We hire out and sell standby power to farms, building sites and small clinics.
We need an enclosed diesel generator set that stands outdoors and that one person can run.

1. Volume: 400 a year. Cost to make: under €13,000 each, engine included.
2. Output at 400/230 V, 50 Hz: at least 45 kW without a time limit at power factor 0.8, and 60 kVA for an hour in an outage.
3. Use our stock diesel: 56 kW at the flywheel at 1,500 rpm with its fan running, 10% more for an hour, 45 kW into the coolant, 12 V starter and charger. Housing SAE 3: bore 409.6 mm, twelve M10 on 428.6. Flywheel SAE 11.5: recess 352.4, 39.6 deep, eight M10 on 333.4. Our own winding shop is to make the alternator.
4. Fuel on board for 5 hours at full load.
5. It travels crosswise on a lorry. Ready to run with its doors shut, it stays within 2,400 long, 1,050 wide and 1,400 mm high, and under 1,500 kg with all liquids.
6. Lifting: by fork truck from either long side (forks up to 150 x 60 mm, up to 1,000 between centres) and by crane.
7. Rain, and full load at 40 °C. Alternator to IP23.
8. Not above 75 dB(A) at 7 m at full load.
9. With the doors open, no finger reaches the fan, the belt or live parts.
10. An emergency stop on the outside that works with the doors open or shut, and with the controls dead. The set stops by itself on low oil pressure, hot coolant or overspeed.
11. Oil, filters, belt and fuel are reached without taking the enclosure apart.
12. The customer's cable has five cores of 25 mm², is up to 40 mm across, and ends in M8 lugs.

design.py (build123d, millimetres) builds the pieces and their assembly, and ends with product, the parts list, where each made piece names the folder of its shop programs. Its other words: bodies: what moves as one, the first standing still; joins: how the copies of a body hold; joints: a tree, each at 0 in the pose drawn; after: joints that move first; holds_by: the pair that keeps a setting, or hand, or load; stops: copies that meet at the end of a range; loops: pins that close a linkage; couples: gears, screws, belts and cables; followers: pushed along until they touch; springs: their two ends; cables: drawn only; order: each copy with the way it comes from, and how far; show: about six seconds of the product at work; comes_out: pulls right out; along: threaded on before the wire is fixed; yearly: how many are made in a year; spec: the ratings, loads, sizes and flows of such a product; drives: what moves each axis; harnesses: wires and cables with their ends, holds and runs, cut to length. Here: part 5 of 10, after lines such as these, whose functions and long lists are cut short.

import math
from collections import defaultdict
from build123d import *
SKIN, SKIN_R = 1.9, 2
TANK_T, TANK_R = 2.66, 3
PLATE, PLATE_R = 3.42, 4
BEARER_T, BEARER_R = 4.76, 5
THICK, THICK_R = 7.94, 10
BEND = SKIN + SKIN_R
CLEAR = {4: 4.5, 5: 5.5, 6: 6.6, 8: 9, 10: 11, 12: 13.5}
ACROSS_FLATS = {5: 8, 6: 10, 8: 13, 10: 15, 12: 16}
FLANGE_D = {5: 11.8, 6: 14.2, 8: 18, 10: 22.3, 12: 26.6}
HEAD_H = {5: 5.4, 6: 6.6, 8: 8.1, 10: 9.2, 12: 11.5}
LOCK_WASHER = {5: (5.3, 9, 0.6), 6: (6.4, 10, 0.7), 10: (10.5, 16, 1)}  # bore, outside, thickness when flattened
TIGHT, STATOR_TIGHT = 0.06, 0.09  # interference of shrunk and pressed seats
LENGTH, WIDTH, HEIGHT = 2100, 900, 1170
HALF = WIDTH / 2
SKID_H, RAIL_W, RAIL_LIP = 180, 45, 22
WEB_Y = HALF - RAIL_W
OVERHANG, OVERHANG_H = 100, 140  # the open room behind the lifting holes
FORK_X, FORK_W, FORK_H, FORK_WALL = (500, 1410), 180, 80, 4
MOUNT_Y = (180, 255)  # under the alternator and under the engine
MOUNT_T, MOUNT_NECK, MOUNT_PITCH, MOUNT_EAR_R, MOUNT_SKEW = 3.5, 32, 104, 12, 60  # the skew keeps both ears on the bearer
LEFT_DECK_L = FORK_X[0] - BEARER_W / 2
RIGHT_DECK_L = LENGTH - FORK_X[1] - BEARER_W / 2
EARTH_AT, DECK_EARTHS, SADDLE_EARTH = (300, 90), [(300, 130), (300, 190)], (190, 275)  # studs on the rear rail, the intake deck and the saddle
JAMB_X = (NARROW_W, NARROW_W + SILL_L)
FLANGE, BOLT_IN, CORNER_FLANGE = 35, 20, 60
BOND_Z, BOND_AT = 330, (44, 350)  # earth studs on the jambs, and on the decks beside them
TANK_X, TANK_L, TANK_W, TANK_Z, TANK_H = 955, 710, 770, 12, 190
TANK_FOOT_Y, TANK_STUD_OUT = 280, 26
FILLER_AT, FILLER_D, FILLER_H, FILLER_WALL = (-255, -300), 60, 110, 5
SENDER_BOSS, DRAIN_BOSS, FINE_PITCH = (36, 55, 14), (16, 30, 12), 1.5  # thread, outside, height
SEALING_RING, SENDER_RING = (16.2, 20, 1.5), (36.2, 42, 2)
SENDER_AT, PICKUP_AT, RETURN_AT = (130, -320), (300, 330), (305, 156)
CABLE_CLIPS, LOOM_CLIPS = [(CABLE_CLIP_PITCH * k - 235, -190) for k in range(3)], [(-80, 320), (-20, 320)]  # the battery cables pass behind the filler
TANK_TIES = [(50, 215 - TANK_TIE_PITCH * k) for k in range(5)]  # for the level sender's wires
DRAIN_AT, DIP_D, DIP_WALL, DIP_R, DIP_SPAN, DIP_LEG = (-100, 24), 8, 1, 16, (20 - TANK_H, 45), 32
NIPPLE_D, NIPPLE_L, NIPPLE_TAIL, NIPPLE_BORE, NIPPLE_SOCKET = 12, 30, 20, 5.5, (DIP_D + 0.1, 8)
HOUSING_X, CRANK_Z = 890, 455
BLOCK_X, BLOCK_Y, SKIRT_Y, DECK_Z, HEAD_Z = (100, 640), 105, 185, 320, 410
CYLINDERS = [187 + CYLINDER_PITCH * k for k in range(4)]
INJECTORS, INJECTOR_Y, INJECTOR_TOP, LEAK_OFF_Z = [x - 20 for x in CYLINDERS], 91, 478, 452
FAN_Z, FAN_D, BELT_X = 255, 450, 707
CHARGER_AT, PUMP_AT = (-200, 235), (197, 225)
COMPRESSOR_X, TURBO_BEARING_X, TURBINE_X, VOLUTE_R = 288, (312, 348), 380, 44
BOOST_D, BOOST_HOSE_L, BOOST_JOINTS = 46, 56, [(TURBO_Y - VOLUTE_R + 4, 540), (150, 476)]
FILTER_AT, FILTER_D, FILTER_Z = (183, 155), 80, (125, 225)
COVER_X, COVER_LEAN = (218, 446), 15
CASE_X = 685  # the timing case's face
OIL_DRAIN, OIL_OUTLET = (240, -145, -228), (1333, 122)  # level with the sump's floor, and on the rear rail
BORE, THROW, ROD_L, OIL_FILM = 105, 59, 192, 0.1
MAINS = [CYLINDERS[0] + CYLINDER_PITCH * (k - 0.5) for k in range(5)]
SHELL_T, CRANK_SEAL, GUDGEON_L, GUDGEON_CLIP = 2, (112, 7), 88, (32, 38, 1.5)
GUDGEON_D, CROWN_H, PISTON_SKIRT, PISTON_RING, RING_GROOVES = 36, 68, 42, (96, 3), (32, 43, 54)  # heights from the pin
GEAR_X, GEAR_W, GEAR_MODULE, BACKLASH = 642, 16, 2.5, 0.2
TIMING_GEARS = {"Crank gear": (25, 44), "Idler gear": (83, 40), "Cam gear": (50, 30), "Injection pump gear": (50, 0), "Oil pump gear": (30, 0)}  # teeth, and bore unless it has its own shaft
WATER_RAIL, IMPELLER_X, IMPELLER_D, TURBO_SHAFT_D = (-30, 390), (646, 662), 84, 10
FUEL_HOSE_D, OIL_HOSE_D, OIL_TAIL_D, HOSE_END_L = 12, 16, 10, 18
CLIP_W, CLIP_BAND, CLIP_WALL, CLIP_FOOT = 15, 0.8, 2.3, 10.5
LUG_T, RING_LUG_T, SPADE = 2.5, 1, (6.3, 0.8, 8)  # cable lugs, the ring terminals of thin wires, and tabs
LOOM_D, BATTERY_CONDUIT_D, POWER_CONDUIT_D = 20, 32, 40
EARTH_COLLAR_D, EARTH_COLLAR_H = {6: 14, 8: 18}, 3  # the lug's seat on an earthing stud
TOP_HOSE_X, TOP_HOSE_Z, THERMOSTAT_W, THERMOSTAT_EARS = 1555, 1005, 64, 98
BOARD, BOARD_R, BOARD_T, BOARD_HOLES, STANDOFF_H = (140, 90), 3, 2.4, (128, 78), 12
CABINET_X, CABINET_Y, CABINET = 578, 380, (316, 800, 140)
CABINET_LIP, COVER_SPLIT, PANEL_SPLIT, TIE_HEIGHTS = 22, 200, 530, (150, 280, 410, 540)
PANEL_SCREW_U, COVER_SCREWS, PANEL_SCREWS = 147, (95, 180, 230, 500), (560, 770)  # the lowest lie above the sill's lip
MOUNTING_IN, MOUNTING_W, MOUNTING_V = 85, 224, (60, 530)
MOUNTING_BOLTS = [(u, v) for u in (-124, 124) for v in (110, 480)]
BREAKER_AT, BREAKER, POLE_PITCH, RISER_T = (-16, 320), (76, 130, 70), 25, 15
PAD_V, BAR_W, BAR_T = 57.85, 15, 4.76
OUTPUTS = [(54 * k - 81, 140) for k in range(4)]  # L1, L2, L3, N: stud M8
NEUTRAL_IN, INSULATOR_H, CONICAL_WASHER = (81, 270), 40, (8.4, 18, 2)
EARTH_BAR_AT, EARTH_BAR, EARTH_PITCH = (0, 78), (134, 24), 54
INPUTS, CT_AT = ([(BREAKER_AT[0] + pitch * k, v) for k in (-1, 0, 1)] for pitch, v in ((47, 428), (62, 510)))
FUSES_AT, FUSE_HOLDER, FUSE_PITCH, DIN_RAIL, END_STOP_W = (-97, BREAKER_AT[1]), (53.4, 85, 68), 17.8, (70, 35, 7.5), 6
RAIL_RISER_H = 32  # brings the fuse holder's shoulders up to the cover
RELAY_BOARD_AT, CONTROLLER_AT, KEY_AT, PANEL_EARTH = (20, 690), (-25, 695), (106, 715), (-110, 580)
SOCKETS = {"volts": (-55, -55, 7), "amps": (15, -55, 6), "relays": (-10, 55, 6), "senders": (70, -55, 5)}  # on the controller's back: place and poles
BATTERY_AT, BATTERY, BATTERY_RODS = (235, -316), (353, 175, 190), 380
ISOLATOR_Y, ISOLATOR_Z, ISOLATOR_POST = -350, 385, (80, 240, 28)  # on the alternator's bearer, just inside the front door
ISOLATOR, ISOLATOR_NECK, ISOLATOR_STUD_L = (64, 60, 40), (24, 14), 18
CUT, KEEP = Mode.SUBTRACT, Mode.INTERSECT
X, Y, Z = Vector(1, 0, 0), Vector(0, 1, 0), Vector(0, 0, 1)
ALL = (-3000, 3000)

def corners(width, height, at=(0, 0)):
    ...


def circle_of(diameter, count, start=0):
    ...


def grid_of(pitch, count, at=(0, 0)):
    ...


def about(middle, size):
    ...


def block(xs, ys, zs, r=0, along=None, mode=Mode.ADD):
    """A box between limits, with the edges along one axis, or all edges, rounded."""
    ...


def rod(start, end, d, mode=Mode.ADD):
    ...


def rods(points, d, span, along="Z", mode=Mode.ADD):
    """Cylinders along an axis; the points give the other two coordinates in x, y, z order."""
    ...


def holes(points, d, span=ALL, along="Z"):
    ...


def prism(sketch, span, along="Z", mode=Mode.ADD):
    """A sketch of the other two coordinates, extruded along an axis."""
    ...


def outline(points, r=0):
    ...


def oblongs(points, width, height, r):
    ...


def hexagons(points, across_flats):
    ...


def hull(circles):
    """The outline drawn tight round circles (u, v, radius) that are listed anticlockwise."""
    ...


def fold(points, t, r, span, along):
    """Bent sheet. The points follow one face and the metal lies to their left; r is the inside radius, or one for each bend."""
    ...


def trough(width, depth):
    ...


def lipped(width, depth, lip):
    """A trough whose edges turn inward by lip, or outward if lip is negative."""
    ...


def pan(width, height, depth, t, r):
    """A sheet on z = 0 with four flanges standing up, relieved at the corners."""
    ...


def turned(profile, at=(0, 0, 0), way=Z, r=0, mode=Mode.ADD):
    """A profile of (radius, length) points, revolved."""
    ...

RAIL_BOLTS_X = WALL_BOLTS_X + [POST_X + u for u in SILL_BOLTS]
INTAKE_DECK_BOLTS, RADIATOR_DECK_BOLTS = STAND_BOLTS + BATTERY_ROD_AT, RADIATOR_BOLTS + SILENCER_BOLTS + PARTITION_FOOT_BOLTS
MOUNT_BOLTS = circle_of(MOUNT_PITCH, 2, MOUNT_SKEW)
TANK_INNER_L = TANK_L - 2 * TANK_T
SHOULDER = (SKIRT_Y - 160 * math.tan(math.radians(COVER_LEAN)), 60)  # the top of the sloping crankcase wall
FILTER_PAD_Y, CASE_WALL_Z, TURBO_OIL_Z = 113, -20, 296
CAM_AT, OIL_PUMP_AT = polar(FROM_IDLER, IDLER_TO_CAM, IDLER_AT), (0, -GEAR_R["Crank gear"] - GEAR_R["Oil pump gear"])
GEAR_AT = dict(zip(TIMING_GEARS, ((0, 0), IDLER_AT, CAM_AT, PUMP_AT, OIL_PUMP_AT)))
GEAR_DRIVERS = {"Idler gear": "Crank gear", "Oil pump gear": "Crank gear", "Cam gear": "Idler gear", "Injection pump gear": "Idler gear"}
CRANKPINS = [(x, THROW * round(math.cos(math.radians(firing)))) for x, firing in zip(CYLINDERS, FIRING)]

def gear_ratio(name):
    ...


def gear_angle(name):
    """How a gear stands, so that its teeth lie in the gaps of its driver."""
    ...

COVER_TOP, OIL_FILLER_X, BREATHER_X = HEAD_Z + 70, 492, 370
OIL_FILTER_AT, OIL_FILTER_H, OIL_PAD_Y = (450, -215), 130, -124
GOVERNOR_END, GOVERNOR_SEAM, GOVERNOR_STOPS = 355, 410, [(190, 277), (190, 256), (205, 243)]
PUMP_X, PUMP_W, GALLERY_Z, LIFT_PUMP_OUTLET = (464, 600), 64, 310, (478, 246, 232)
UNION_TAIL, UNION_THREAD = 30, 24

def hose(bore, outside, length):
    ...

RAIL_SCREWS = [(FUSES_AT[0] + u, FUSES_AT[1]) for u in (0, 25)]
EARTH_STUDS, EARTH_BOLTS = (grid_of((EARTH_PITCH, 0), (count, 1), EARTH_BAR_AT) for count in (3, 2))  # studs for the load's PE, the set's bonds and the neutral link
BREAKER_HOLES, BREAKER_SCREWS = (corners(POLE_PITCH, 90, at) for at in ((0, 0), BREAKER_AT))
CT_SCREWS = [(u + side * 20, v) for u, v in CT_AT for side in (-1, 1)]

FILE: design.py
def make_mounting_plate():
    with BuildPart() as part:
        fold(lipped(MOUNTING_W, CABINET[2] - 2 * SKIN - MOUNTING_IN, -22), SKIN, SKIN_R, MOUNTING_V, "Y")
        holes(MOUNTING_BOLTS, CLEAR[6] + 0.4)
        holes(OUTPUTS + [NEUTRAL_IN], CLEAR[8])
        holes(EARTH_BOLTS, CLEAR[6])
        holes(EARTH_STUDS, 15)
        holes(BREAKER_SCREWS + RAIL_SCREWS, 6.4)
        holes(CT_SCREWS, CLEAR[5])
    return part.part


def cabinet_cover(low, high):
    block(about(0, CABINET[0]), (low, high), (-SKIN, 0), 3, Axis.Z)
    holes([(u, v) for u in (-PANEL_SCREW_U, PANEL_SCREW_U) for v in COVER_SCREWS + PANEL_SCREWS if low < v < high], 6)


def make_terminal_cover():
    """Opens the load's terminals alone; the generator's side of the breaker stays covered."""
    with BuildPart() as part:
        cabinet_cover(5, COVER_SPLIT - 1)
    return part.part


def make_breaker_cover():
    with BuildPart() as part:
        cabinet_cover(COVER_SPLIT + 1, PANEL_SPLIT - 1)
        prism(oblongs([BREAKER_AT], 50, 100, 2), ALL, mode=CUT)
        prism(oblongs([FUSES_AT], FUSE_HOLDER[0] + 1.6, 46, 0.5), ALL, mode=CUT)
    return part.part


def make_earth_bar():
    with BuildPart() as part:
        prism(oblongs([EARTH_BAR_AT], *EARTH_BAR, 3), (-BAR_T, 0))
        holes(EARTH_BOLTS, CLEAR[6])
        holes(EARTH_STUDS, 8)
    return part.part


def make_rail_riser():
    with BuildPart() as part:
        block(about(FUSES_AT[0], DIN_RAIL[0]), about(FUSES_AT[1], 25), (-RAIL_RISER_H, 0))
        holes(RAIL_SCREWS, CLEAR[5])
    return part.part


CONTROLLER_STUDS, CONTROLLER_DEPTH = corners(160, 154), 37


def make_control_panel():
    with BuildPart() as part:
        cabinet_cover(PANEL_SPLIT + 1, CABINET[1])
        prism(oblongs([CONTROLLER_AT], 186, 141, 2), ALL, mode=CUT)
        holes([(u + CONTROLLER_AT[0], v + CONTROLLER_AT[1]) for u, v in CONTROLLER_STUDS], CLEAR[5])
        holes([KEY_AT], 22.5)  # 22 mm hole
        block(about(KEY_AT[0], 3.2), (KEY_AT[1], KEY_AT[1] + 13), ALL, mode=CUT)
    return part.part


def make_controller():
    with BuildPart() as part:
        prism(oblongs([(0, 0)], 209, 166, 8), (-8, 0))
        prism(oblongs([(0, 0)], 184, 139, 3), (0, CONTROLLER_DEPTH))
        prism(oblongs([(15, 28)], 110, 62, 2), (-8, -7), mode=CUT)  # display
        rods(grid_of((36, 0), (5, 1), (0, -50)) + grid_of((0, 26), (1, 3), (-72, 28)), 18, (-9.5, -8))
        rods(CONTROLLER_STUDS, 5, (0, 10))
        for u, v, poles in SOCKETS.values():
            block(about(u, 5.08 * poles + 1), about(v, 16), (CONTROLLER_DEPTH - 8, CONTROLLER_DEPTH), mode=CUT)
    return part.part


def make_breaker_riser():
    with BuildPart() as part:
        block(about(0, BREAKER[0] + 10), about(0, BREAKER[1] + 10), (0, RISER_T))
        holes(BREAKER_HOLES, CLEAR[5])
    return part.part


BREAKER_PADS = grid_of((POLE_PITCH, 2 * PAD_V), (3, 2))
TOGGLE_THROW = 16


def make_breaker():
    w, h, d = BREAKER
    with BuildPart() as part:
        block(about(0, w), about(0, h), (0, d))
        for u, v in BREAKER_PADS:
            block(about(u, 17.5), about(math.copysign(h / 2, v), 28.6), (21, d), mode=CUT)
        holes(BREAKER_PADS, 7, (7, 21))
        holes(BREAKER_HOLES, 5.4)
        block(about(0, 12.7), about(0, 13 + TOGGLE_THROW), (d - 10, d), mode=CUT)
        block(about(0, 18.2), about(0, 13 + TOGGLE_THROW), (d - 13.2, d - 10), mode=CUT)
    return part.part


def make_breaker_pad():
    with BuildPart() as part:
        block(about(0, 16.5), about(0, 14.3), (21, 25))
        holes([(0, 0)], 6)
    return part.part


def make_breaker_toggle():
    d = BREAKER[2]
    with BuildPart() as part:
        block(about(0, 12.5), about(0, 13), (d - 12, d + 22))
        block(about(0, 18), about(0, 13), (d - 13.1, d - 10.1))
    return part.part


def busbar(top, foot, top_hole, straight=35, foot_hole=CLEAR[8]):
    """A flat link from a hole at the origin down to its stud."""
    across, down, w = foot[0] - top[0], foot[1] - top[1], BAR_W / 2
    knee = [(0, -straight), (across, down + straight)] if across else []
    with BuildPart() as part:
        path = [(0, 7), *knee, (across, down)]
        prism(outline([(u - w, v) for u, v in path] + [(u + w, v) for u, v in path[::-1]]), (0, BAR_T))
        rods([(across, down)] + [(0, 0)] * (top_hole == 8), 24, (0, BAR_T))
        holes([(0, 0)], CLEAR[top_hole])
        holes([(across, down)], foot_hole)
    return part.part


BAR_TOPS = [(BREAKER_AT[0] + POLE_PITCH * k, BREAKER_AT[1] - PAD_V) for k in (-1, 0, 1)] + [NEUTRAL_IN]


def make_busbar_l1():
    return busbar(BAR_TOPS[0], OUTPUTS[0], 6)


def make_busbar_l2():
    return busbar(BAR_TOPS[1], OUTPUTS[1], 6)


def make_busbar_l3():
    return busbar(BAR_TOPS[2], OUTPUTS[2], 6)


def make_neutral_busbar():
    return busbar(BAR_TOPS[3], OUTPUTS[3], 8)


UPPER_PADS = [(u, BREAKER_AT[1] + PAD_V) for u, _ in BAR_TOPS[:3]]


def make_outer_spreader():
    """Spreads the breaker's upper pads to the width of the cable lugs, and carries their stud; built upside down."""
    return busbar(INPUTS[0], UPPER_PADS[0], 6, straight=11, foot_hole=8)


def make_middle_spreader():
    return busbar(INPUTS[1], UPPER_PADS[1], 6, foot_hole=8)


def make_din_rail():
    length, width, height = DIN_RAIL
    with BuildPart() as part:
        fold(lipped(27, height - 1, (27 - width) / 2), 1, 0.5, about(0, length), "X")
        prism(oblongs(grid_of((25, 0), (3, 1)), 15, 5.3, 2.65), ALL, mode=CUT)
    return part.part


def din_foot():
    """The recess and its two hooks; the rail's face is at z = 0."""
    block(ALL, about(0, 32), (-6, 0), mode=CUT)
    block(ALL, about(0, DIN_RAIL[1] + 0.2), (-1.2, 0), mode=CUT)


FUSE_TERMINAL_Z = 24


def make_fuse_holder():
    w, h, d = FUSE_HOLDER
    with BuildPart() as part:
        block(about(0, w), about(0, h), (-5.5, 44))
        block(about(0, w), about(0, 45), (0, d))
        din_foot()
        for u, v in grid_of((FUSE_PITCH, h), (3, 2)):
            block(about(u, 8), about(v, 16), about(FUSE_TERMINAL_Z, 8), mode=CUT)
        holes(grid_of((FUSE_PITCH, h - 16), (3, 2)), 7, (36, 44))
        prism(oblongs(grid_of((FUSE_PITCH, 0), (3, 1), (0, 14)), 12, 6, 1), (d - 4, d), mode=CUT)  # grips of the fuse carriers
    return part.part


def make_end_stop():
    with BuildPart() as part:
        block(about(0, END_STOP_W), about(0, 45), (-5.5, 28), 3, Axis.X)
        din_foot()
    return part.part


TIE_MOUNT_H = 5


def make_tie_mount():
    with BuildPart() as part:
        prism(oblongs([(0, 0)], 25, 25, 2), (0, 1.5))
        block(about(0, 10), about(0, 12), (0, TIE_MOUNT_H))
        block(ALL, about(0, 6), (1.5, 3.5), mode=CUT)
    return part.part


def make_busbar_insulator():
    with BuildPart() as part:
        rods([(0, 0)], 32, (0, INSULATOR_H))
        with BuildSketch(Plane.XY.offset(12)):
            RegularPolygon(20, 8)
        extrude(amount=16)
        for span in ((0, 14), (INSULATOR_H - 14, INSULATOR_H)):
            holes([(0, 0)], 8, span)
    return part.part


CT_TERMINALS, CT_PITCH = (0, 15, 68), 8


def make_current_transformer():
    with BuildPart() as part:
        block(about(0, 60), about(0, 30), (0, 79), 4, Axis.Y)
        holes([(0, 40)], 24.4, along="Y")
        holes([(-20, 0), (20, 0)], 5, (0, 12))
        holes(grid_of((CT_PITCH, 0), (2, 1), CT_TERMINALS[::2]), 5, (7, CT_TERMINALS[1]), "Y")
    return part.part


GLAND = {16: (19, 24, 8, 8, 5), 25: (30, 30, 10, LOOM_D, 6), 50: (62, 50, 15, POWER_CONDUIT_D, 9.5), 63: (68, 55, 15, 40, 10)}  # across flats, height, thread length, bore as tightened, lock nut


def make_gland(size):
    flats, high, thread, bore, _ = GLAND[size]
    with BuildPart() as part:
        rods([(0, 0)], size, (-thread, high))
        for span in ((0, high / 4), (high / 2.5, high - 5)):
            prism(hexagons([(0, 0)], flats), span)
        holes([(0, 0)], bore)
    return part.part


def make_gland_nut(size):
    with BuildPart() as part:
        prism(hexagons([(0, 0)], 1.25 * size), (0, GLAND[size][4]))
        holes([(0, 0)], size)
    return part.part


# ======== Battery

POSTS = {"+": (140, 19.5), "-": (-140, 17.9)}  # battery posts: place along the case, diameter at the foot
POST_Y, POST_WELL = -58, 20


def make_battery():
    w, d, h = BATTERY
    with BuildPart() as part:
        block(about(0, w), about(0, d), (0, h), 6, Axis.Z)
        for x, foot in POSTS.values():
            block(about(x, 80), about(POST_Y - 10, 80), (h - POST_WELL, h), mode=CUT)
            turned([(0, 0), (foot / 2, 0), (foot / 2 - 17 / 18, 17), (0, 17)], (x, POST_Y, h - POST_WELL))
    return part.part


POST_BARREL = (22, 0, 42)


def make_post_clamp(pole):
    """A slit collar with its pinch bolt, and a crimp barrel that stands upright."""
    foot = POSTS[pole][1]
    with BuildPart() as part:
        prism(hull([(0, 0, 15), (POST_BARREL[0], 0, 8)]), (1, 16))
        block((-28, 0), about(0, 16), (1, 16), 3, Axis.Y)
        block((-28, 0), about(0, 3), ALL, mode=CUT)
        rods([(-20, 8.5)], 6, about(0, 30), "Y")
        for span in ((-13, -8), (8, 13)):
            prism(hexagons([(-20, 8.5)], 10), span, "Y")
        rod((POST_BARREL[0], 0, 1), POST_BARREL, 13)
        turned([(0, 0), (foot / 2, 0), (foot / 2 - 1, 18), (0, 18)], mode=CUT)
    return part.part


def make_post_boot():
    """Keeps a spanner off the plus post."""
    x, _, top = POST_BARREL
    with BuildPart() as part:
        block((-30, 32), about(0, 34), (1, 20), 3, Axis.Z)
        rods([(x, 0)], 16, (18, top))
        block((-28.5, 30.5), about(0, 31), (0, 18), mode=CUT)
        holes([(x, 0)], 12.5)  # stretched over the barrel
    return part.part


ISOLATOR_BOLTS, ISOLATOR_STUDS = circle_of(48, 2), circle_of(36, 2)


def make_isolator_post():
    """A channel that stands on end; the isolator's axis is z, and its seat z = 0."""
    width, height, depth = ISOLATOR_POST
    foot = SKID_H - ISOLATOR_Z
    with BuildPart() as part:
        fold([(u, TANK_T - v) for u, v in trough(width, depth)[::-1]], TANK_T, TANK_R, (foot, foot + height), "Y")
        holes([(0, 0)], ISOLATOR_NECK[0] + 1)
        holes(ISOLATOR_BOLTS, CLEAR[6])
    return part.part


def make_isolator_body():
    w, h, deep = ISOLATOR
    with BuildPart() as part:
        block(about(0, w), about(0, h), (-deep, 0), 8, Axis.Z)
        rods([(0, 0)], ISOLATOR_NECK[0], (0, ISOLATOR_NECK[1]))
        rods(ISOLATOR_STUDS, 10, (-deep - ISOLATOR_STUD_L, -deep))
        holes([(0, 0)], 12.2, (-10, ISOLATOR_NECK[1]))
        holes(ISOLATOR_BOLTS, 6, (-12, 0))
    return part.part


def make_isolator_knob():
    d, top = ISOLATOR_NECK
    with BuildPart() as part:
        rods([(0, 0)], 12, (-10, top + 1))
        rods([(0, 0)], d, (top + 0.2, top + 8))
        prism(oblongs([(0, 0)], 10, 54, 4), (top + 4, top + 22))
    return part.part


def make_battery_tray():
    with BuildPart() as part:
        pan(BATTERY[0] + 2 * BEND + 1, BATTERY[1] + 2 * BEND + 1, 30, SKIN, SKIN_R)
    return part.part


def make_battery_clamp():
    with BuildPart() as part:
        fold(trough(40, 14), SKIN, SKIN_R, about(0, BATTERY_RODS + 26), "X")
        holes([(x, 0) for x in about(0, BATTERY_RODS)], CLEAR[8])
    return part.part


# ======== Fasteners: heads and nuts seat on z = 0, shanks point to -z

def flanged_hexagon(d, flats, height):
    prism(hexagons([(0, 0)], flats), (0, height))
    turned([(0, 0), (FLANGE_D[d] / 2, 0), (FLANGE_D[d] / 2, 0.16 * d), (flats / 2 - 0.5, 0.3 * d), (0, 0.3 * d)])


def make_flange_bolt(d, length):
    with BuildPart() as part:
        flanged_hexagon(d, ACROSS_FLATS[d], HEAD_H[d])
        rods([(0, 0)], d, (-length, 0))
    return part.part


def make_flange_nut(d):
    with BuildPart() as part:
        flanged_hexagon(d, 18 if d == 12 else ACROSS_FLATS[d], d)
        holes([(0, 0)], d)
    return part.part


def make_nut(d, flats, height):
    with BuildPart() as part:
        prism(hexagons([(0, 0)], flats), (0, height))
        holes([(0, 0)], d)
    return part.part


def make_lock_nut():
    with BuildPart() as part:
        add(make_nut(5, 8, 4.7))
        turned([(2.5, 4.7), (3.75, 4.7), (3.2, 6.2), (2.5, 6.2)])
    return part.part


WELD_NUT = {6: (18.5, 13, 7), 8: (22.5, 16, 10)}  # flange, across flats, height


def make_weld_nut(d):
    flange, flats, height = WELD_NUT[d]
    with BuildPart() as part:
        prism(hexagons([(0, 0)], flats), (0, height))
        rods([(0, 0)], flange, (0, 1.2))
        holes([(0, 0)], d)
    return part.part


def make_pan_screw(d, length):
    head, high = {4: (8, 3.1), 5: (9.5, 3.7)}[d]
    with BuildPart() as part:
        turned([(0, -length), (d / 2, -length), (d / 2, 0), (head / 2, 0), (head / 2, 0.45 * high), (0.3 * head, high), (0, high)])
        block(about(0, 0.9 * d), about(0, 1), (1.5, high), mode=CUT)
        block(about(0, 1), about(0, 0.9 * d), (1.5, high), mode=CUT)
    return part.part


def make_countersunk_screw(d, length):
    with BuildPart() as part:
        turned([(0, -length), (d / 2, -length), (d / 2, -0.62 * d), (1.12 * d, 0), (0, 0)])
        prism(hexagons([(0, 0)], 4), (-2.6, 0), mode=CUT)
    return part.part


def make_cap_screw(d, length):
    with BuildPart() as part:
        rods([(0, 0)], 1.5 * d + 1, (0, d))
        rods([(0, 0)], d, (-length, 0))
        prism(hexagons([(0, 0)], d - 1), (0.45 * d, d), mode=CUT)
    return part.part


def make_threaded_rod(d, length):
    with BuildPart() as part:
        rods([(0, 0)], d, (-length, 0))
    return part.part


def make_weld_stud(d, length):
    with BuildPart() as part:
        rods([(0, 0)], d + 1, (0, 1))
        rods([(0, 0)], d, (1, length))
    return part.part


def make_earth_stud(d, length):
    """Its collar, masked from paint, carries the whole palm of the lug."""
    with BuildPart() as part:
        rods([(0, 0)], EARTH_COLLAR_D[d], (0, EARTH_COLLAR_H))
        rods([(0, 0)], d, (EARTH_COLLAR_H, length))
    return part.part


def make_clinch_stud(d, length):
    with BuildPart() as part:
        rods([(0, 0)], 1.6 * d, (0, 1.8))
        rods([(0, 0)], d + TIGHT, (-4, 0))
        rods([(0, 0)], d, (-length, 0))
    return part.part


def make_clinch_nut():
    with BuildPart() as part:
        turned([(2.5, -0.9), (3.2, -0.9), (3.2, 0), (4.35, 0), (4.35, 2), (2.5, 2)])
    return part.part


def make_standoff():
    return hose(4, 7.1, STANDOFF_H)


# ======== Stop button and key switch, bought: sizes and shapes as their data sheets give them

EMERGENCY_STOP_D = 22  # threaded body in the hole
EMERGENCY_STOP_COLLAR = 29.5  # collar diameter
EMERGENCY_STOP_COLLAR_H = 11  # collar height
EMERGENCY_STOP_HEAD = 40  # mushroom head diameter
EMERGENCY_STOP_HEAD_H = 19  # head height
EMERGENCY_STOP_RISE = 39  # head's top above the panel, without a key
EMERGENCY_STOP_TRAVEL = 5  # travel to the latch
EMERGENCY_STOP_KEY_D = 0  # lock barrel in the head, 0 for twist release
EMERGENCY_STOP_PANEL = 2  # panel thickness that it is drawn for
EMERGENCY_STOP_MAX_PANEL = 5  # thickest panel
EMERGENCY_STOP_NUT = 29  # fixing ring diameter
EMERGENCY_STOP_NUT_H = 6  # fixing ring height
EMERGENCY_STOP_DEEP = 47  # depth behind the panel's front, without solder tabs
EMERGENCY_STOP_BLOCK_W = 10  # width of one contact block
EMERGENCY_STOP_BLOCK_L = 38  # length of the contact blocks
EMERGENCY_STOP_BLOCKS = 2  # contact blocks side by side
EMERGENCY_STOP_SCREW = 5.5  # head of a terminal screw, turned from behind (0: solder tabs)
EMERGENCY_STOP_TERM_W = 0  # solder tab's width (0: screw terminals)
EMERGENCY_STOP_TERM_T = 0  # solder tab's thickness
EMERGENCY_STOP_TERM_L = 0  # solder tab's length


def make_emergency_stop_body():
    with BuildPart() as body:
        Cylinder(EMERGENCY_STOP_COLLAR / 2, EMERGENCY_STOP_COLLAR_H, align=(Align.CENTER, Align.CENTER, Align.MIN))
        fillet(body.edges().group_by(Axis.Z)[-1], 1.2)
        Cylinder(EMERGENCY_STOP_D / 2, EMERGENCY_STOP_MAX_PANEL + EMERGENCY_STOP_NUT_H + 2, rotation=(180, 0, 0), align=(Align.CENTER, Align.CENTER, Align.MIN))
        with Locations((0, 0, EMERGENCY_STOP_COLLAR_H)):
            Cylinder(0.41 * EMERGENCY_STOP_D + 0.15, 2 * EMERGENCY_STOP_TRAVEL + 2, mode=Mode.SUBTRACT)  # the head's stem slides here
    return body.part


def make_emergency_stop_head():
    with BuildPart() as head:
        with Locations((0, 0, EMERGENCY_STOP_RISE - EMERGENCY_STOP_HEAD_H / 2)):
            Cylinder(EMERGENCY_STOP_HEAD / 2, EMERGENCY_STOP_HEAD_H)
        fillet(head.edges().group_by(Axis.Z)[-1], 0.5 * EMERGENCY_STOP_HEAD_H)
        fillet(head.edges().group_by(Axis.Z)[0], 1.5)
        with Locations((0, 0, EMERGENCY_STOP_COLLAR_H - 0.8)):
            Cylinder(0.41 * EMERGENCY_STOP_D, EMERGENCY_STOP_RISE - EMERGENCY_STOP_COLLAR_H - 2, align=(Align.CENTER, Align.CENTER, Align.MIN))
        if EMERGENCY_STOP_KEY_D:
            with Locations((0, 0, EMERGENCY_STOP_RISE - 1)):
                Cylinder(EMERGENCY_STOP_KEY_D / 2, 5, align=(Align.CENTER, Align.CENTER, Align.MIN))
            with Locations((0, 0, EMERGENCY_STOP_RISE + 4)):
                Box(2, 0.55 * EMERGENCY_STOP_KEY_D, 6, mode=Mode.SUBTRACT)  # keyway
        else:
            with BuildSketch(Plane.XY.offset(EMERGENCY_STOP_RISE)):  # arrows that show the way to turn
                for a in (0, 120, 240):
                    SlotArc(CenterArc((0, 0), 0.19 * EMERGENCY_STOP_HEAD, a, 60), 0.035 * EMERGENCY_STOP_HEAD)
                    with Locations(Location((0.19 * EMERGENCY_STOP_HEAD * math.cos(math.radians(a)), 0.19 * EMERGENCY_STOP_HEAD * math.sin(math.radians(a)), 0), (0, 0, a + 30))):
                        RegularPolygon(0.07 * EMERGENCY_STOP_HEAD, 3)
            extrude(amount=-0.7, mode=Mode.SUBTRACT)
    return head.part


def make_emergency_stop_nut():
    with BuildPart() as nut:
        with Locations((0, 0, -EMERGENCY_STOP_PANEL - EMERGENCY_STOP_NUT_H / 2)):
            Cylinder(EMERGENCY_STOP_NUT / 2, EMERGENCY_STOP_NUT_H)
            with PolarLocations(EMERGENCY_STOP_NUT / 2, 12):
                Cylinder(0.05 * EMERGENCY_STOP_NUT, EMERGENCY_STOP_NUT_H, mode=Mode.SUBTRACT)
            Cylinder(EMERGENCY_STOP_D / 2, EMERGENCY_STOP_NUT_H, mode=Mode.SUBTRACT)
    return nut.part


def make_emergency_stop_contacts():
    top = -EMERGENCY_STOP_MAX_PANEL - EMERGENCY_STOP_NUT_H - 2
    with BuildPart() as contacts:
        with Locations((0, 0, top - 3)):
            Box(EMERGENCY_STOP_COLLAR, EMERGENCY_STOP_COLLAR, 6)  # coupling on the body's end
        fillet(contacts.edges().filter_by(Axis.Z), 2)
        with Locations((0, 0, (top - 6 - EMERGENCY_STOP_DEEP) / 2)):
            with GridLocations(EMERGENCY_STOP_BLOCK_W, 0, EMERGENCY_STOP_BLOCKS, 1):
                Box(EMERGENCY_STOP_BLOCK_W - 0.3, EMERGENCY_STOP_BLOCK_L, EMERGENCY_STOP_DEEP + top - 6)
        if EMERGENCY_STOP_SCREW:
            with GridLocations(EMERGENCY_STOP_BLOCK_W, EMERGENCY_STOP_BLOCK_L, EMERGENCY_STOP_BLOCKS, 2):
                with Locations((0, 0, 8 - EMERGENCY_STOP_DEEP)):
                    Box(4.5, 12, 4.5, mode=Mode.SUBTRACT)  # the wire goes in at the block's end
            with GridLocations(EMERGENCY_STOP_BLOCK_W, EMERGENCY_STOP_BLOCK_L - 10, EMERGENCY_STOP_BLOCKS, 2):
                with Locations((0, 0, -EMERGENCY_STOP_DEEP)):
                    Cylinder(EMERGENCY_STOP_SCREW / 2 + 0.5, 6, mode=Mode.SUBTRACT)
                with Locations((0, 0, 2.2 - EMERGENCY_STOP_DEEP)):
                    Cylinder(EMERGENCY_STOP_SCREW / 2, 2.4)  # terminal screw, sunk
                with Locations((0, 0, 1 - EMERGENCY_STOP_DEEP)):
                    Box(EMERGENCY_STOP_SCREW, 1, 1.6, mode=Mode.SUBTRACT)
        else:
            with Locations((0, 0, -EMERGENCY_STOP_DEEP - EMERGENCY_STOP_TERM_L / 2)):
                with GridLocations(EMERGENCY_STOP_BLOCK_W, EMERGENCY_STOP_BLOCK_L - 1.6 * EMERGENCY_STOP_TERM_W, EMERGENCY_STOP_BLOCKS, 2):
                    Box(EMERGENCY_STOP_TERM_W, EMERGENCY_STOP_TERM_T, EMERGENCY_STOP_TERM_L)
    return contacts.part


KEY_SELECTOR_SWITCH_BEZEL = 30  # bezel diameter
KEY_SELECTOR_SWITCH_RIM = 9  # bezel height above the panel
KEY_SELECTOR_SWITCH_FACE = 19  # diameter of the turning part in the bezel
KEY_SELECTOR_SWITCH_TALL = 42  # highest point above the panel
KEY_SELECTOR_SWITCH_DRAWN = 45
KEY_SELECTOR_SWITCH_PANEL = 2  # panel thickness that the nut is drawn for
KEY_SELECTOR_SWITCH_BLOCKS = 1  # contact blocks, side by side
KEY_SELECTOR_SWITCH_DEPTH = 45  # depth behind the panel's front, without wires

def make_key_selector_switch_head():
    with BuildPart() as head:
        with Locations((0, 0, KEY_SELECTOR_SWITCH_RIM / 2)):
            Cylinder(KEY_SELECTOR_SWITCH_BEZEL / 2, KEY_SELECTOR_SWITCH_RIM)
        chamfer(head.edges().group_by(Axis.Z)[-1], 1.5)
        with Locations((0, 0, -8)):
            Cylinder(11, 16)  # M22 barrel through the panel
        with Locations((0, 11.5, -0.4 * KEY_SELECTOR_SWITCH_PANEL)):
            Box(3, 2.4, 0.8 * KEY_SELECTOR_SWITCH_PANEL)  # lug that sits in the hole's notch
        with Locations((0, 0, KEY_SELECTOR_SWITCH_RIM / 2 + 1)):
            Cylinder(KEY_SELECTOR_SWITCH_FACE / 2 + 0.15, KEY_SELECTOR_SWITCH_RIM - 2, mode=Mode.SUBTRACT)  # pocket for the turning part
        with Locations((0, 0, -9)):
            Cylinder(8, 14, mode=Mode.SUBTRACT)
    return head.part


def make_key_selector_switch_nut():
    with BuildPart() as nut:
        with Locations((0, 0, -KEY_SELECTOR_SWITCH_PANEL - 2.5)):
            Cylinder(14.3, 5)
            Cylinder(11, 5, mode=Mode.SUBTRACT)
            with PolarLocations(14.6, 12):
                Cylinder(1.2, 5, mode=Mode.SUBTRACT)  # grips for the ring spanner
    return nut.part


def make_key_selector_switch_lock():
    with BuildPart() as lock:
        with Locations((0, 0, KEY_SELECTOR_SWITCH_RIM / 2 + 1.75)):
            Cylinder(KEY_SELECTOR_SWITCH_FACE / 2, KEY_SELECTOR_SWITCH_RIM - 0.5)
        chamfer(lock.edges().group_by(Axis.Z)[-1], 0.6)
        with Locations((0, 0, (KEY_SELECTOR_SWITCH_RIM + KEY_SELECTOR_SWITCH_TALL) / 2 - 6)):
            Box(2, 8, KEY_SELECTOR_SWITCH_TALL - KEY_SELECTOR_SWITCH_RIM - 12)  # the key's blade
        with BuildSketch(Plane.YZ):
            with Locations((0, KEY_SELECTOR_SWITCH_TALL - 10)):
                RectangleRounded(24, 20, 7)
            with Locations((0, KEY_SELECTOR_SWITCH_TALL - 5)):
                Circle(2.5, mode=Mode.SUBTRACT)  # for a key ring
        extrude(amount=1, both=True)
    return lock.part.rotate(Axis.Z, KEY_SELECTOR_SWITCH_DRAWN)


def make_key_selector_switch_contacts():
    deep = KEY_SELECTOR_SWITCH_DEPTH - 20
    with BuildPart() as block:
        with Locations((0, 0, -16)):
            Box(30, 34, 8)  # carrier, clamped on the barrel
        with Locations((0, 0, -14)):
            Cylinder(11.05, 4, mode=Mode.SUBTRACT)
        with Locations((0, 0, -20 - deep / 2)):
            with GridLocations(20, 1, KEY_SELECTOR_SWITCH_BLOCKS, 1):
                Box(9.8, 40, deep)
        with Locations((0, 0, -KEY_SELECTOR_SWITCH_DEPTH)):
            with GridLocations(20, 30, KEY_SELECTOR_SWITCH_BLOCKS, 2):
                Cylinder(3.3, 8, mode=Mode.SUBTRACT)
        with Locations((0, 0, -KEY_SELECTOR_SWITCH_DEPTH + 3)):
            with GridLocations(20, 30, KEY_SELECTOR_SWITCH_BLOCKS, 2):
                Cylinder(2.9, 2)  # terminal screws
                with Locations((0, 0, -1)):
                    Box(5, 0.8, 1.2, mode=Mode.SUBTRACT)
        with Locations((0, 0, -KEY_SELECTOR_SWITCH_DEPTH + 8)):
            with GridLocations(20, 40, KEY_SELECTOR_SWITCH_BLOCKS, 2):
                Box(5, 8, 4, mode=Mode.SUBTRACT)  # wire entries
    return block.part


# ======== Places of the copies. place() gives back their names, for the joins and the order.

AT = defaultdict(list)
FLIP = Rot(180, 0, 0)
JOINS = []
PHASES = {"L1": "brown", "L2": "black", "L3": "grey"}


def place(name, *spots):
    first = len(AT[name])
    AT[name] += spots
    return [f"{name}-{first + k + 1}" for k in range(len(spots))]


def frame(origin, z, x=None):
    return Plane(origin=origin, x_dir=x, z_dir=z).location


def spot(copy):
    name, _, number = copy.rpartition("-")
    return AT[name][int(number) - 1]


def point(base, *local):
    return [round(v, 3) for v in (base * Pos(*local)).position]


def way(base, local=Z):
    return [round(v, 5) for v in (base * Pos(local)).position - base.position]


def on(base, points, z=0, flip=False):
    return [base * Pos(u, v, z) * (FLIP if flip else Pos()) for u, v in points]


def screws(d, length, seats, kind="Flange bolt"):
    return place(f"{kind} M{d}x{length}", *seats)


def nuts(d, seats, kind="Flange nut"):
    return place(f"{kind} M{d}", *seats)


def behind(seats, grip):
    return [seat * Pos(0, 0, -grip) * FLIP for seat in seats]


def bolted(d, length, seats, grip, kind="Flange bolt"):
    return screws(d, length, seats, kind) + nuts(d, behind(seats, grip))


def cushioned(length, seats, grip):
    """Screws through rubber or plastic keep little preload, so their nuts have a nylon ring."""
    return screws(5, length, seats, "Pan screw") + nuts(5, behind(seats, grip), "Lock nut")


def locked(d, length, seats, kind):
    """Short screws, each on a lock washer."""
    return nuts(d, seats, "Lock washer") + screws(d, length, [seat * Pos(0, 0, LOCK_WASHER[d][2]) for seat in seats], kind)


def gland(size, seat):
    return place(f"Cable gland M{size}", seat) + place(f"Gland nut M{size}", *behind([seat], SKIN))


class Terminal:
    """A stud on which a nut clamps a stack of lugs; seats holds the face under each lug. Power joints have a conical washer."""

    def __init__(self, stud, d, seat, lugs, power=False):
        self.stud, self.d = stud, d
        *self.seats, top = (seat * Pos(0, 0, sum(lugs[:k])) for k in range(len(lugs) + 1))
        self.washers = nuts(d, [top], "Conical washer") if power else []
        self.nut = nuts(d, [top * Pos(0, 0, CONICAL_WASHER[2] * power)])[0]


def earth_point(seat, host):
    """A stud welded to the host and masked from paint, for one ring terminal."""
    stud = screws(6, 15, [seat], "Earth stud")
    join(host, stud, "weld")
    return Terminal(stud[0], 6, seat * Pos(0, 0, EARTH_COLLAR_H), [RING_LUG_T])


def clips(d, seats, nut=False, length=12):
    """P-clips, each under a bolt, or under a nut on a stud."""
    heads = [seat * Pos(0, 0, 2 * CLIP_BAND) for seat in seats]
    return place(f"P-clip {d}", *seats), nuts(6, heads) if nut else screws(6, length, heads)


def join(copies, others, how):
    JOINS.extend([a, b, how] for a in copies for b in others)


def put(copies, source=None, travel=100, **words):
    return [{"put": copies, **({"from": list(source), "travel": travel} if source is not None else {}), **words}]


def fit(copies, travel=40):
    """Steps for fasteners, which come in along their own axes."""
    lots = defaultdict(list)
    for copy in copies:
        lots[copy.rpartition("-")[0], *way(spot(copy))].append(copy)
    return [step for (_, *source), lot in lots.items() for step in put(lot, source, travel)]


def reach(copies, *moves, travel=30):
    """A step for fasteners in a close place: their way out is along their axes, and then by further moves."""
    return put(copies, path=[[round(v, 2) for v in move] for move in (Vector(way(spot(copies[0]))) * travel, *moves)])


def radially(copies, axis, *moves, out=60, travel=32):
    """Steps for the bolts of a flange, which come in sideways from all round an axis along x."""
    aside = [(spot(copy).position - axis.position).project_to_plane(Plane.YZ).normalized() * out for copy in copies]
    return [step for copy, move in zip(copies, aside) for step in reach([copy], move, *moves, travel=travel)]


def sideways(copies, travel):
    """Steps for fasteners that come in from the nearer side of the set."""
    return [step for copy in copies for step in reach([copy], Y * (math.copysign(HALF, spot(copy).position.Y) - spot(copy).position.Y), travel=travel)]


def group(name, steps, source, travel):
    return [{"group": name, "steps": steps}, *put([f"@{name}"], source, travel)]


TOP = Pos(0, 0, SKID_H)

# ---- Skid, MIG welded
forks = place("Fork tube", *(Pos(x, 0, FORK_H / 2) for x in FORK_X))
rails = place("Front rail", Pos(0, -HALF, 0)) + place("Rear rail", Pos(0, HALF, 0))
bearers = place("Alternator bearer", TOP * Pos(FORK_X[0], 0) * FLIP) + place("Engine bearer", TOP * Pos(FORK_X[1], 0) * FLIP)
end_members = place("End member", Pos(OVERHANG - PLATE, 0), Pos(LENGTH - OVERHANG + PLATE, 0) * Rot(0, 0, 180))
corner_plates = place("Corner plate", *(frame((x, y, 0), Y * -side, X * side) for y in about(0, WIDTH - THICK) for x, side in ((0, 1), (LENGTH, -1))))
decks = place("Intake deck", TOP * Pos(LEFT_DECK_L / 2, 0) * FLIP) + place("Radiator deck", TOP * Pos(LENGTH - RIGHT_DECK_L / 2, 0) * FLIP)
mount_seats = on(TOP, [(x, side * y) for x, y in zip(FORK_X, MOUNT_Y) for side in (-1, 1)])
mount_ears = [ear for seat in mount_seats for ear in on(seat, MOUNT_BOLTS)]
mount_nuts = nuts(8, behind(mount_ears, BEARER_T), "Weld nut")
tank_stud_seats = on(Pos(0, 0, FORK_H), corners(TANK_L + 2 * TANK_STUD_OUT, 2 * TANK_FOOT_Y, (TANK_X, 0)))
tank_studs = screws(8, 20, tank_stud_seats, "Weld stud")
earth_seat = frame((EARTH_AT[0], WEB_Y + PLATE, EARTH_AT[1]), Y)
earth_stud, deck_studs = screws(8, 20, [earth_seat], "Earth stud"), screws(8, 20, on(TOP, DECK_EARTHS), "Earth stud")
battery_tray = place("Battery tray", TOP * Pos(*BATTERY_AT))
ISOLATOR_SEAT = frame((FORK_X[0], ISOLATOR_Y, ISOLATOR_Z), -Y, X)
isolator_post = place("Isolator post", ISOLATOR_SEAT)
DECK_BONDS = {door: earth_point(TOP * Pos(jamb - side * BOND_AT[0], side * BOND_AT[1]), [deck]) for door, jamb, side, deck in zip(("rear alternator door", "front engine door"), JAMB_X, (1, -1), decks)}
deck_nuts = [nuts(8, behind(on(TOP, places), PLATE), "Weld nut") for places in (INTAKE_DECK_BOLTS, RADIATOR_DECK_BOLTS)]
rail_nuts = [nuts(8, behind(on(TOP, [(x, y) for x in RAIL_BOLTS_X]), PLATE), "Weld nut") for y in about(0, WIDTH - 2 * BOLT_IN)]
join(forks + bearers + end_members + decks, rails, "weld")
for k in (0, 1):
    join(corner_plates[2 * k:2 * k + 2], [rails[k]], "weld")
    join(corner_plates[k::2] + [decks[k]], [end_members[k]], "weld")
    join(mount_nuts[4 * k:4 * k + 4] + [decks[k]], [bearers[k]], "weld")
    join(deck_nuts[k], [decks[k]], "weld")
    join(rail_nuts[k], [rails[k]], "weld")
    join([forks[k]], tank_studs[2 * k:2 * k + 2], "weld")
join(earth_stud, rails[1:], "weld")
join(battery_tray + deck_studs, decks[:1], "weld")
join(isolator_post, bearers[:1], "weld")
ORDER = put(forks)
for k in (0, 1):
    ORDER += group(f"rail {k + 1}", put([rails[k]]) + fit(rail_nuts[k]), Z, 200)
    ORDER += group(f"bearer {k + 1}", put([bearers[k]]) + fit(mount_nuts[4 * k:4 * k + 4], 80), Z, 100)
ORDER += put(end_members[:1], -X, 160) + put(end_members[1:], X, 160) + put(corner_plates[:2], -Y) + put(corner_plates[2:], Y)
for k in (0, 1):
    ORDER += group(f"deck {k + 1}", put([decks[k]]) + fit(deck_nuts[k]), Z, 100)
ORDER += put(battery_tray + isolator_post, Z) + fit(tank_studs + earth_stud + deck_studs + [bond.stud for bond in DECK_BONDS.values()], 130)
UNION = frame((OIL_OUTLET[0], WEB_Y, OIL_OUTLET[1]), -Y)
union = place("Drain union", UNION) + place("Union nut", *behind([UNION], PLATE)) + place("Union cap", *behind([UNION], UNION_THREAD))
ORDER += fit(union, 60)

# ---- Fuel tank, seam welded and leak tested
TANK = Pos(TANK_X, 0, TANK_Z)
LID = TANK * Pos(0, 0, TANK_H)
tank_shell = place("Tank shell", TANK)
tank_ends = place("Tank end", *(TANK * frame((side * TANK_INNER_L / 2, 0, 0), X * side, Y * side) for side in (-1, 1)))
tank_baffle = place("Tank baffle", TANK * frame((0, 0, 0), X, Y))
tank_top = place("Tank top", LID * Pos(0, 0, -TANK_T))
tank_feet = place("Tank foot", *(frame((TANK_X + side * TANK_L / 2, y, FORK_H), Z, X * side) for side in (-1, 1) for y in about(0, 2 * TANK_FOOT_Y)))
filler_neck, sender_boss = place("Filler neck", LID * Pos(*FILLER_AT)), place("Sender boss", LID * Pos(*SENDER_AT))
dip_tubes = place("Dip tube", LID * Pos(*PICKUP_AT), LID * Pos(*RETURN_AT) * Rot(0, 0, 180))
dip_tips = [spot(tube) * frame((DIP_LEG + NIPPLE_L - NIPPLE_SOCKET[1], 0, DIP_SPAN[1]), X) for tube in dip_tubes]
nipples = place("Hose nipple", *(tip * Rot(180, 0, 0) for tip in dip_tips))
for tube, nipple in zip(dip_tubes, nipples):
    join([nipple], [tube], "weld")
oil_clip_seat = frame((TANK_X + TANK_L / 2, 60, 150), X, -Z)
clip_studs = screws(6, 12, [oil_clip_seat], "Weld stud")
oil_clip, oil_clip_nut = clips(OIL_HOSE_D, [oil_clip_seat * Pos(0, 0, 1)], nut=True)
top_studs = screws(6, 12, [LID * Pos(*at) * Rot(0, 0, -90) for at in CABLE_CLIPS + LOOM_CLIPS], "Weld stud")
top_seats = [spot(stud) * Pos(0, 0, 1) for stud in top_studs]
cable_clips, cable_clip_nuts = clips(BATTERY_CONDUIT_D, top_seats[:len(CABLE_CLIPS)], nut=True)
tank_clips, tank_clip_nuts = clips(LOOM_D, top_seats[len(CABLE_CLIPS):], nut=True)
drain = TANK * frame((DRAIN_AT[0], TANK_W / 2, DRAIN_AT[1]), Y)
drain_boss, drain_plug = place("Drain boss", drain), place("Sealing ring", drain * Pos(0, 0, DRAIN_BOSS[2])) + place("Drain plug", drain * Pos(0, 0, DRAIN_BOSS[2] + SEALING_RING[2]))
SENDER_SEAT = LID * Pos(*SENDER_AT, SENDER_BOSS[2])
filler_cap, sender_ring, sender = place("Filler cap", LID * Pos(*FILLER_AT, FILLER_H)), place("Sender ring", SENDER_SEAT), place("Level sender", SENDER_SEAT * Pos(0, 0, SENDER_RING[2]))
join(tank_ends + tank_baffle + tank_top + drain_boss, tank_shell, "weld")
join(tank_top, tank_ends + filler_neck + sender_boss + dip_tubes + top_studs, "weld")
join(tank_feet[:2], tank_ends[:1], "weld")
join(tank_feet[2:] + clip_studs, tank_ends[1:], "weld")
ORDER += group("tank", put(tank_shell) + put(tank_baffle, Z, 220) + fit(tank_ends + tank_top + filler_neck + sender_boss + drain_boss + dip_tubes + clip_studs + top_studs, 220)
               + put(tank_feet[:2] + nipples[1:], -X) + put(tank_feet[2:] + nipples[:1], X)
               + fit(drain_plug + sender_ring + sender + filler_cap + oil_clip + cable_clips + tank_clips + oil_clip_nut + cable_clip_nuts + tank_clip_nuts, 220), Z, 250)
tank_mounts = place("Tie mount", *(LID * Pos(*at) for at in TANK_TIES))
join(tank_mounts, tank_top, "glue")
ORDER += fit(tank_mounts + nuts(8, [seat * Pos(0, 0, PLATE) for seat in tank_stud_seats] + [earth_seat * Pos(0, 0, EARTH_COLLAR_H)]), 130)

# ---- Mounts
for seat in mount_seats:
    ORDER += put(place("Mount housing", seat) + place("Mount rubber", seat) + place("Mount core", seat), Z)
ORDER += fit(screws(8, 20, [ear * Pos(0, 0, MOUNT_T) for ear in mount_ears]), 100)

isolator = place("Isolator body", ISOLATOR_SEAT) + place("Isolator knob", ISOLATOR_SEAT)
isolator_out, isolator_in = (Terminal(isolator[0], 10, seat, [LUG_T]) for seat in on(ISOLATOR_SEAT, ISOLATOR_STUDS, -ISOLATOR[2], True))
ORDER += put(isolator[:1], Y, 40) + put(isolator[1:], -Y, 60) + fit(screws(6, 12, on(ISOLATOR_SEAT, ISOLATOR_BOLTS, TANK_T)))

# ---- Engine
ENGINE = Pos(HOUSING_X, 0, CRANK_Z)
cover_wall = [ENGINE * Pos(x, (SKIRT_Y + SHOULDER[0]) / 2, CASE_WALL_Z) * Rot(COVER_LEAN - 90, 0, 0) for x in COVER_X]
engine = [copy for name in ("Engine block", "Oil sump", "Cylinder head", "Rocker cover", "Rating plate", "Flywheel housing", "Timing case", "Crankshaft", "Fan belt", "Charging alternator", "Charger strap",
                            "Starter motor", "Oil filter head", "Exhaust manifold", "Turbocharger", "Compressor housing", "Turbo oil feed", "Turbo oil drain", "Intake manifold", "Boost pipe",
                            "Injection pump", "Speed lever", "Stop lever", "Injection pipes", "Leak-off pipe", "Fuel filter head", "Fuel feed pipe", "Fuel supply pipe")
          for copy in place(name, ENGINE)]
engine += place("Crankcase cover", *cover_wall) + place("Dipstick", cover_wall[1] * Pos(-12, -16, 8)) + place("Fuel filter", ENGINE * Pos(*FILTER_AT))
engine += place("Cooling fan", ENGINE * Pos(0, 0, FAN_Z)) + place("Charger pulley", ENGINE * Pos(0, *CHARGER_AT))
engine += place("Oil filter", ENGINE * Pos(*OIL_FILTER_AT)) + place("Oil filler cap", ENGINE * Pos(OIL_FILLER_X, 0, COVER_TOP + 12))
engine += place("Engine lifting eye", *(ENGINE * frame((x, y, 385), X * out, Y * out) for x, y, out in zip(BLOCK_X, (45, -70), (-1, 1))))
engine += place("Injector", *(ENGINE * Pos(x, INJECTOR_Y) for x in INJECTORS)) + place("Leak-off link", *(ENGINE * frame((x + 11, INJECTOR_Y, LEAK_OFF_Z), X) for x in INJECTORS[:3]))
engine += place("Governor cap", *(ENGINE * frame((GOVERNOR_END - 3, *at), -X) for at in GOVERNOR_STOPS)) + place("Overflow valve", ENGINE * frame((PUMP_X[0], 205, GALLERY_Z), -X))
boost_joints = [ENGINE * Pos(COMPRESSOR_X, *at) * Rot(0, 0, 180) for at in BOOST_JOINTS]
engine += place("Boost hose", *(joint * Pos(0, 0, -BOOST_HOSE_L / 2) for joint in boost_joints))
engine += place("Boost hose clamp", *(joint * Pos(0, 0, z) for joint in boost_joints for z in about(0, BOOST_HOSE_L - 20)))
mains = [ENGINE * Pos(x, 0) for x in MAINS]
engine += place("Cylinder liner", *(ENGINE * Pos(x, 0) for x in CYLINDERS))
engine += place("Main bearing cap", *mains) + place("Upper main shell", *mains) + place("Lower main shell", *behind(mains, 0))
engine += place("Crank seal", ENGINE * frame((BLOCK_X[0], 0, 0), X), ENGINE * frame((CASE_X, 0, 0), -X))
engine += place("Rocker shaft", ENGINE) + place("Oil pump", ENGINE) + place("Thermostat", ENGINE * Pos(TOP_HOSE_X - HOUSING_X, 0, HEAD_Z - 6))

# ---- The engine's running gear
ENGINE_BODIES, ENGINE_JOINTS, GUDGEON_LOOPS, GEAR_COUPLES, CAM_FOLLOWERS, VALVE_SPRINGS = {}, [], [], [], [], []


def runs(name, parts, kind, axis, span=None, carrier="frame", at=(0, 0, 0), **words):
    """A body of the engine, on a joint at a point of its first part."""
    ENGINE_BODIES[name] = parts
    ENGINE_JOINTS.append({"name": name, "type": kind, "on": carrier, "moves": name, "at": point(spot(parts[0]), *at), "axis": list(axis), **words,
                          **({"range": [round(end, 2) for end in span]} if span else {})})


for k, (x, z) in enumerate(CRANKPINS, 1):
    big_end, small_end = ENGINE * Pos(x, 0, z), ENGINE * Pos(x, 0, z + ROD_L)
    gudgeon = place("Gudgeon pin", small_end) + place("Gudgeon circlip", *(small_end * frame(out * GUDGEON_L / 2, out, Z) for out in (-X, X)))
    piston_rings = place("Piston ring", *(small_end * Pos(0, 0, groove) * Rot(0, 0, 120 * n) for n, groove in enumerate(RING_GROOVES)))
    shells = place("Upper big end shell", big_end) + place("Lower big end shell", big_end * FLIP)
    runs(f"connecting rod {k}", place("Connecting rod", big_end) + place("Big end cap", big_end) + shells, "hinge", -X, carrier="shaft")
    runs(f"piston {k}", place("Piston", small_end) + gudgeon + piston_rings, "slide", Z, (-THROW - z, THROW - z))
    GUDGEON_LOOPS.append({"between": [f"connecting rod {k}", f"piston {k}"], "at": point(small_end, 0, 0, 0), "axis": [1, 0, 0]})

gears = {name: place(name, ENGINE * frame((GEAR_X, *at), X, Y) * Rot(0, 0, gear_angle(name))) for name, at in GEAR_AT.items()}
crank_key, cam_key = (place("Timing key", spot(gears[name][0]) * Pos(TIMING_GEARS[name][1] / 2, 0)) for name in ("Crank gear", "Cam gear"))
crank_gears = gears["Crank gear"] + crank_key + place("Ring gear", ENGINE)
camshaft, impeller = place("Camshaft", ENGINE * Pos(0, *CAM_AT)), place("Water pump impeller", ENGINE * frame((IMPELLER_X[0], 0, FAN_Z), X))
for name, driver in GEAR_DRIVERS.items():
    runs(name.lower(), gears[name] + (camshaft + cam_key if name == "Cam gear" else []), "hinge", -X)
    GEAR_COUPLES.append({"follows": name.lower(), "drive": "crank" if driver == "Crank gear" else driver.lower(), "ratio": gear_ratio(name), "between": gears[name] + gears[driver]})
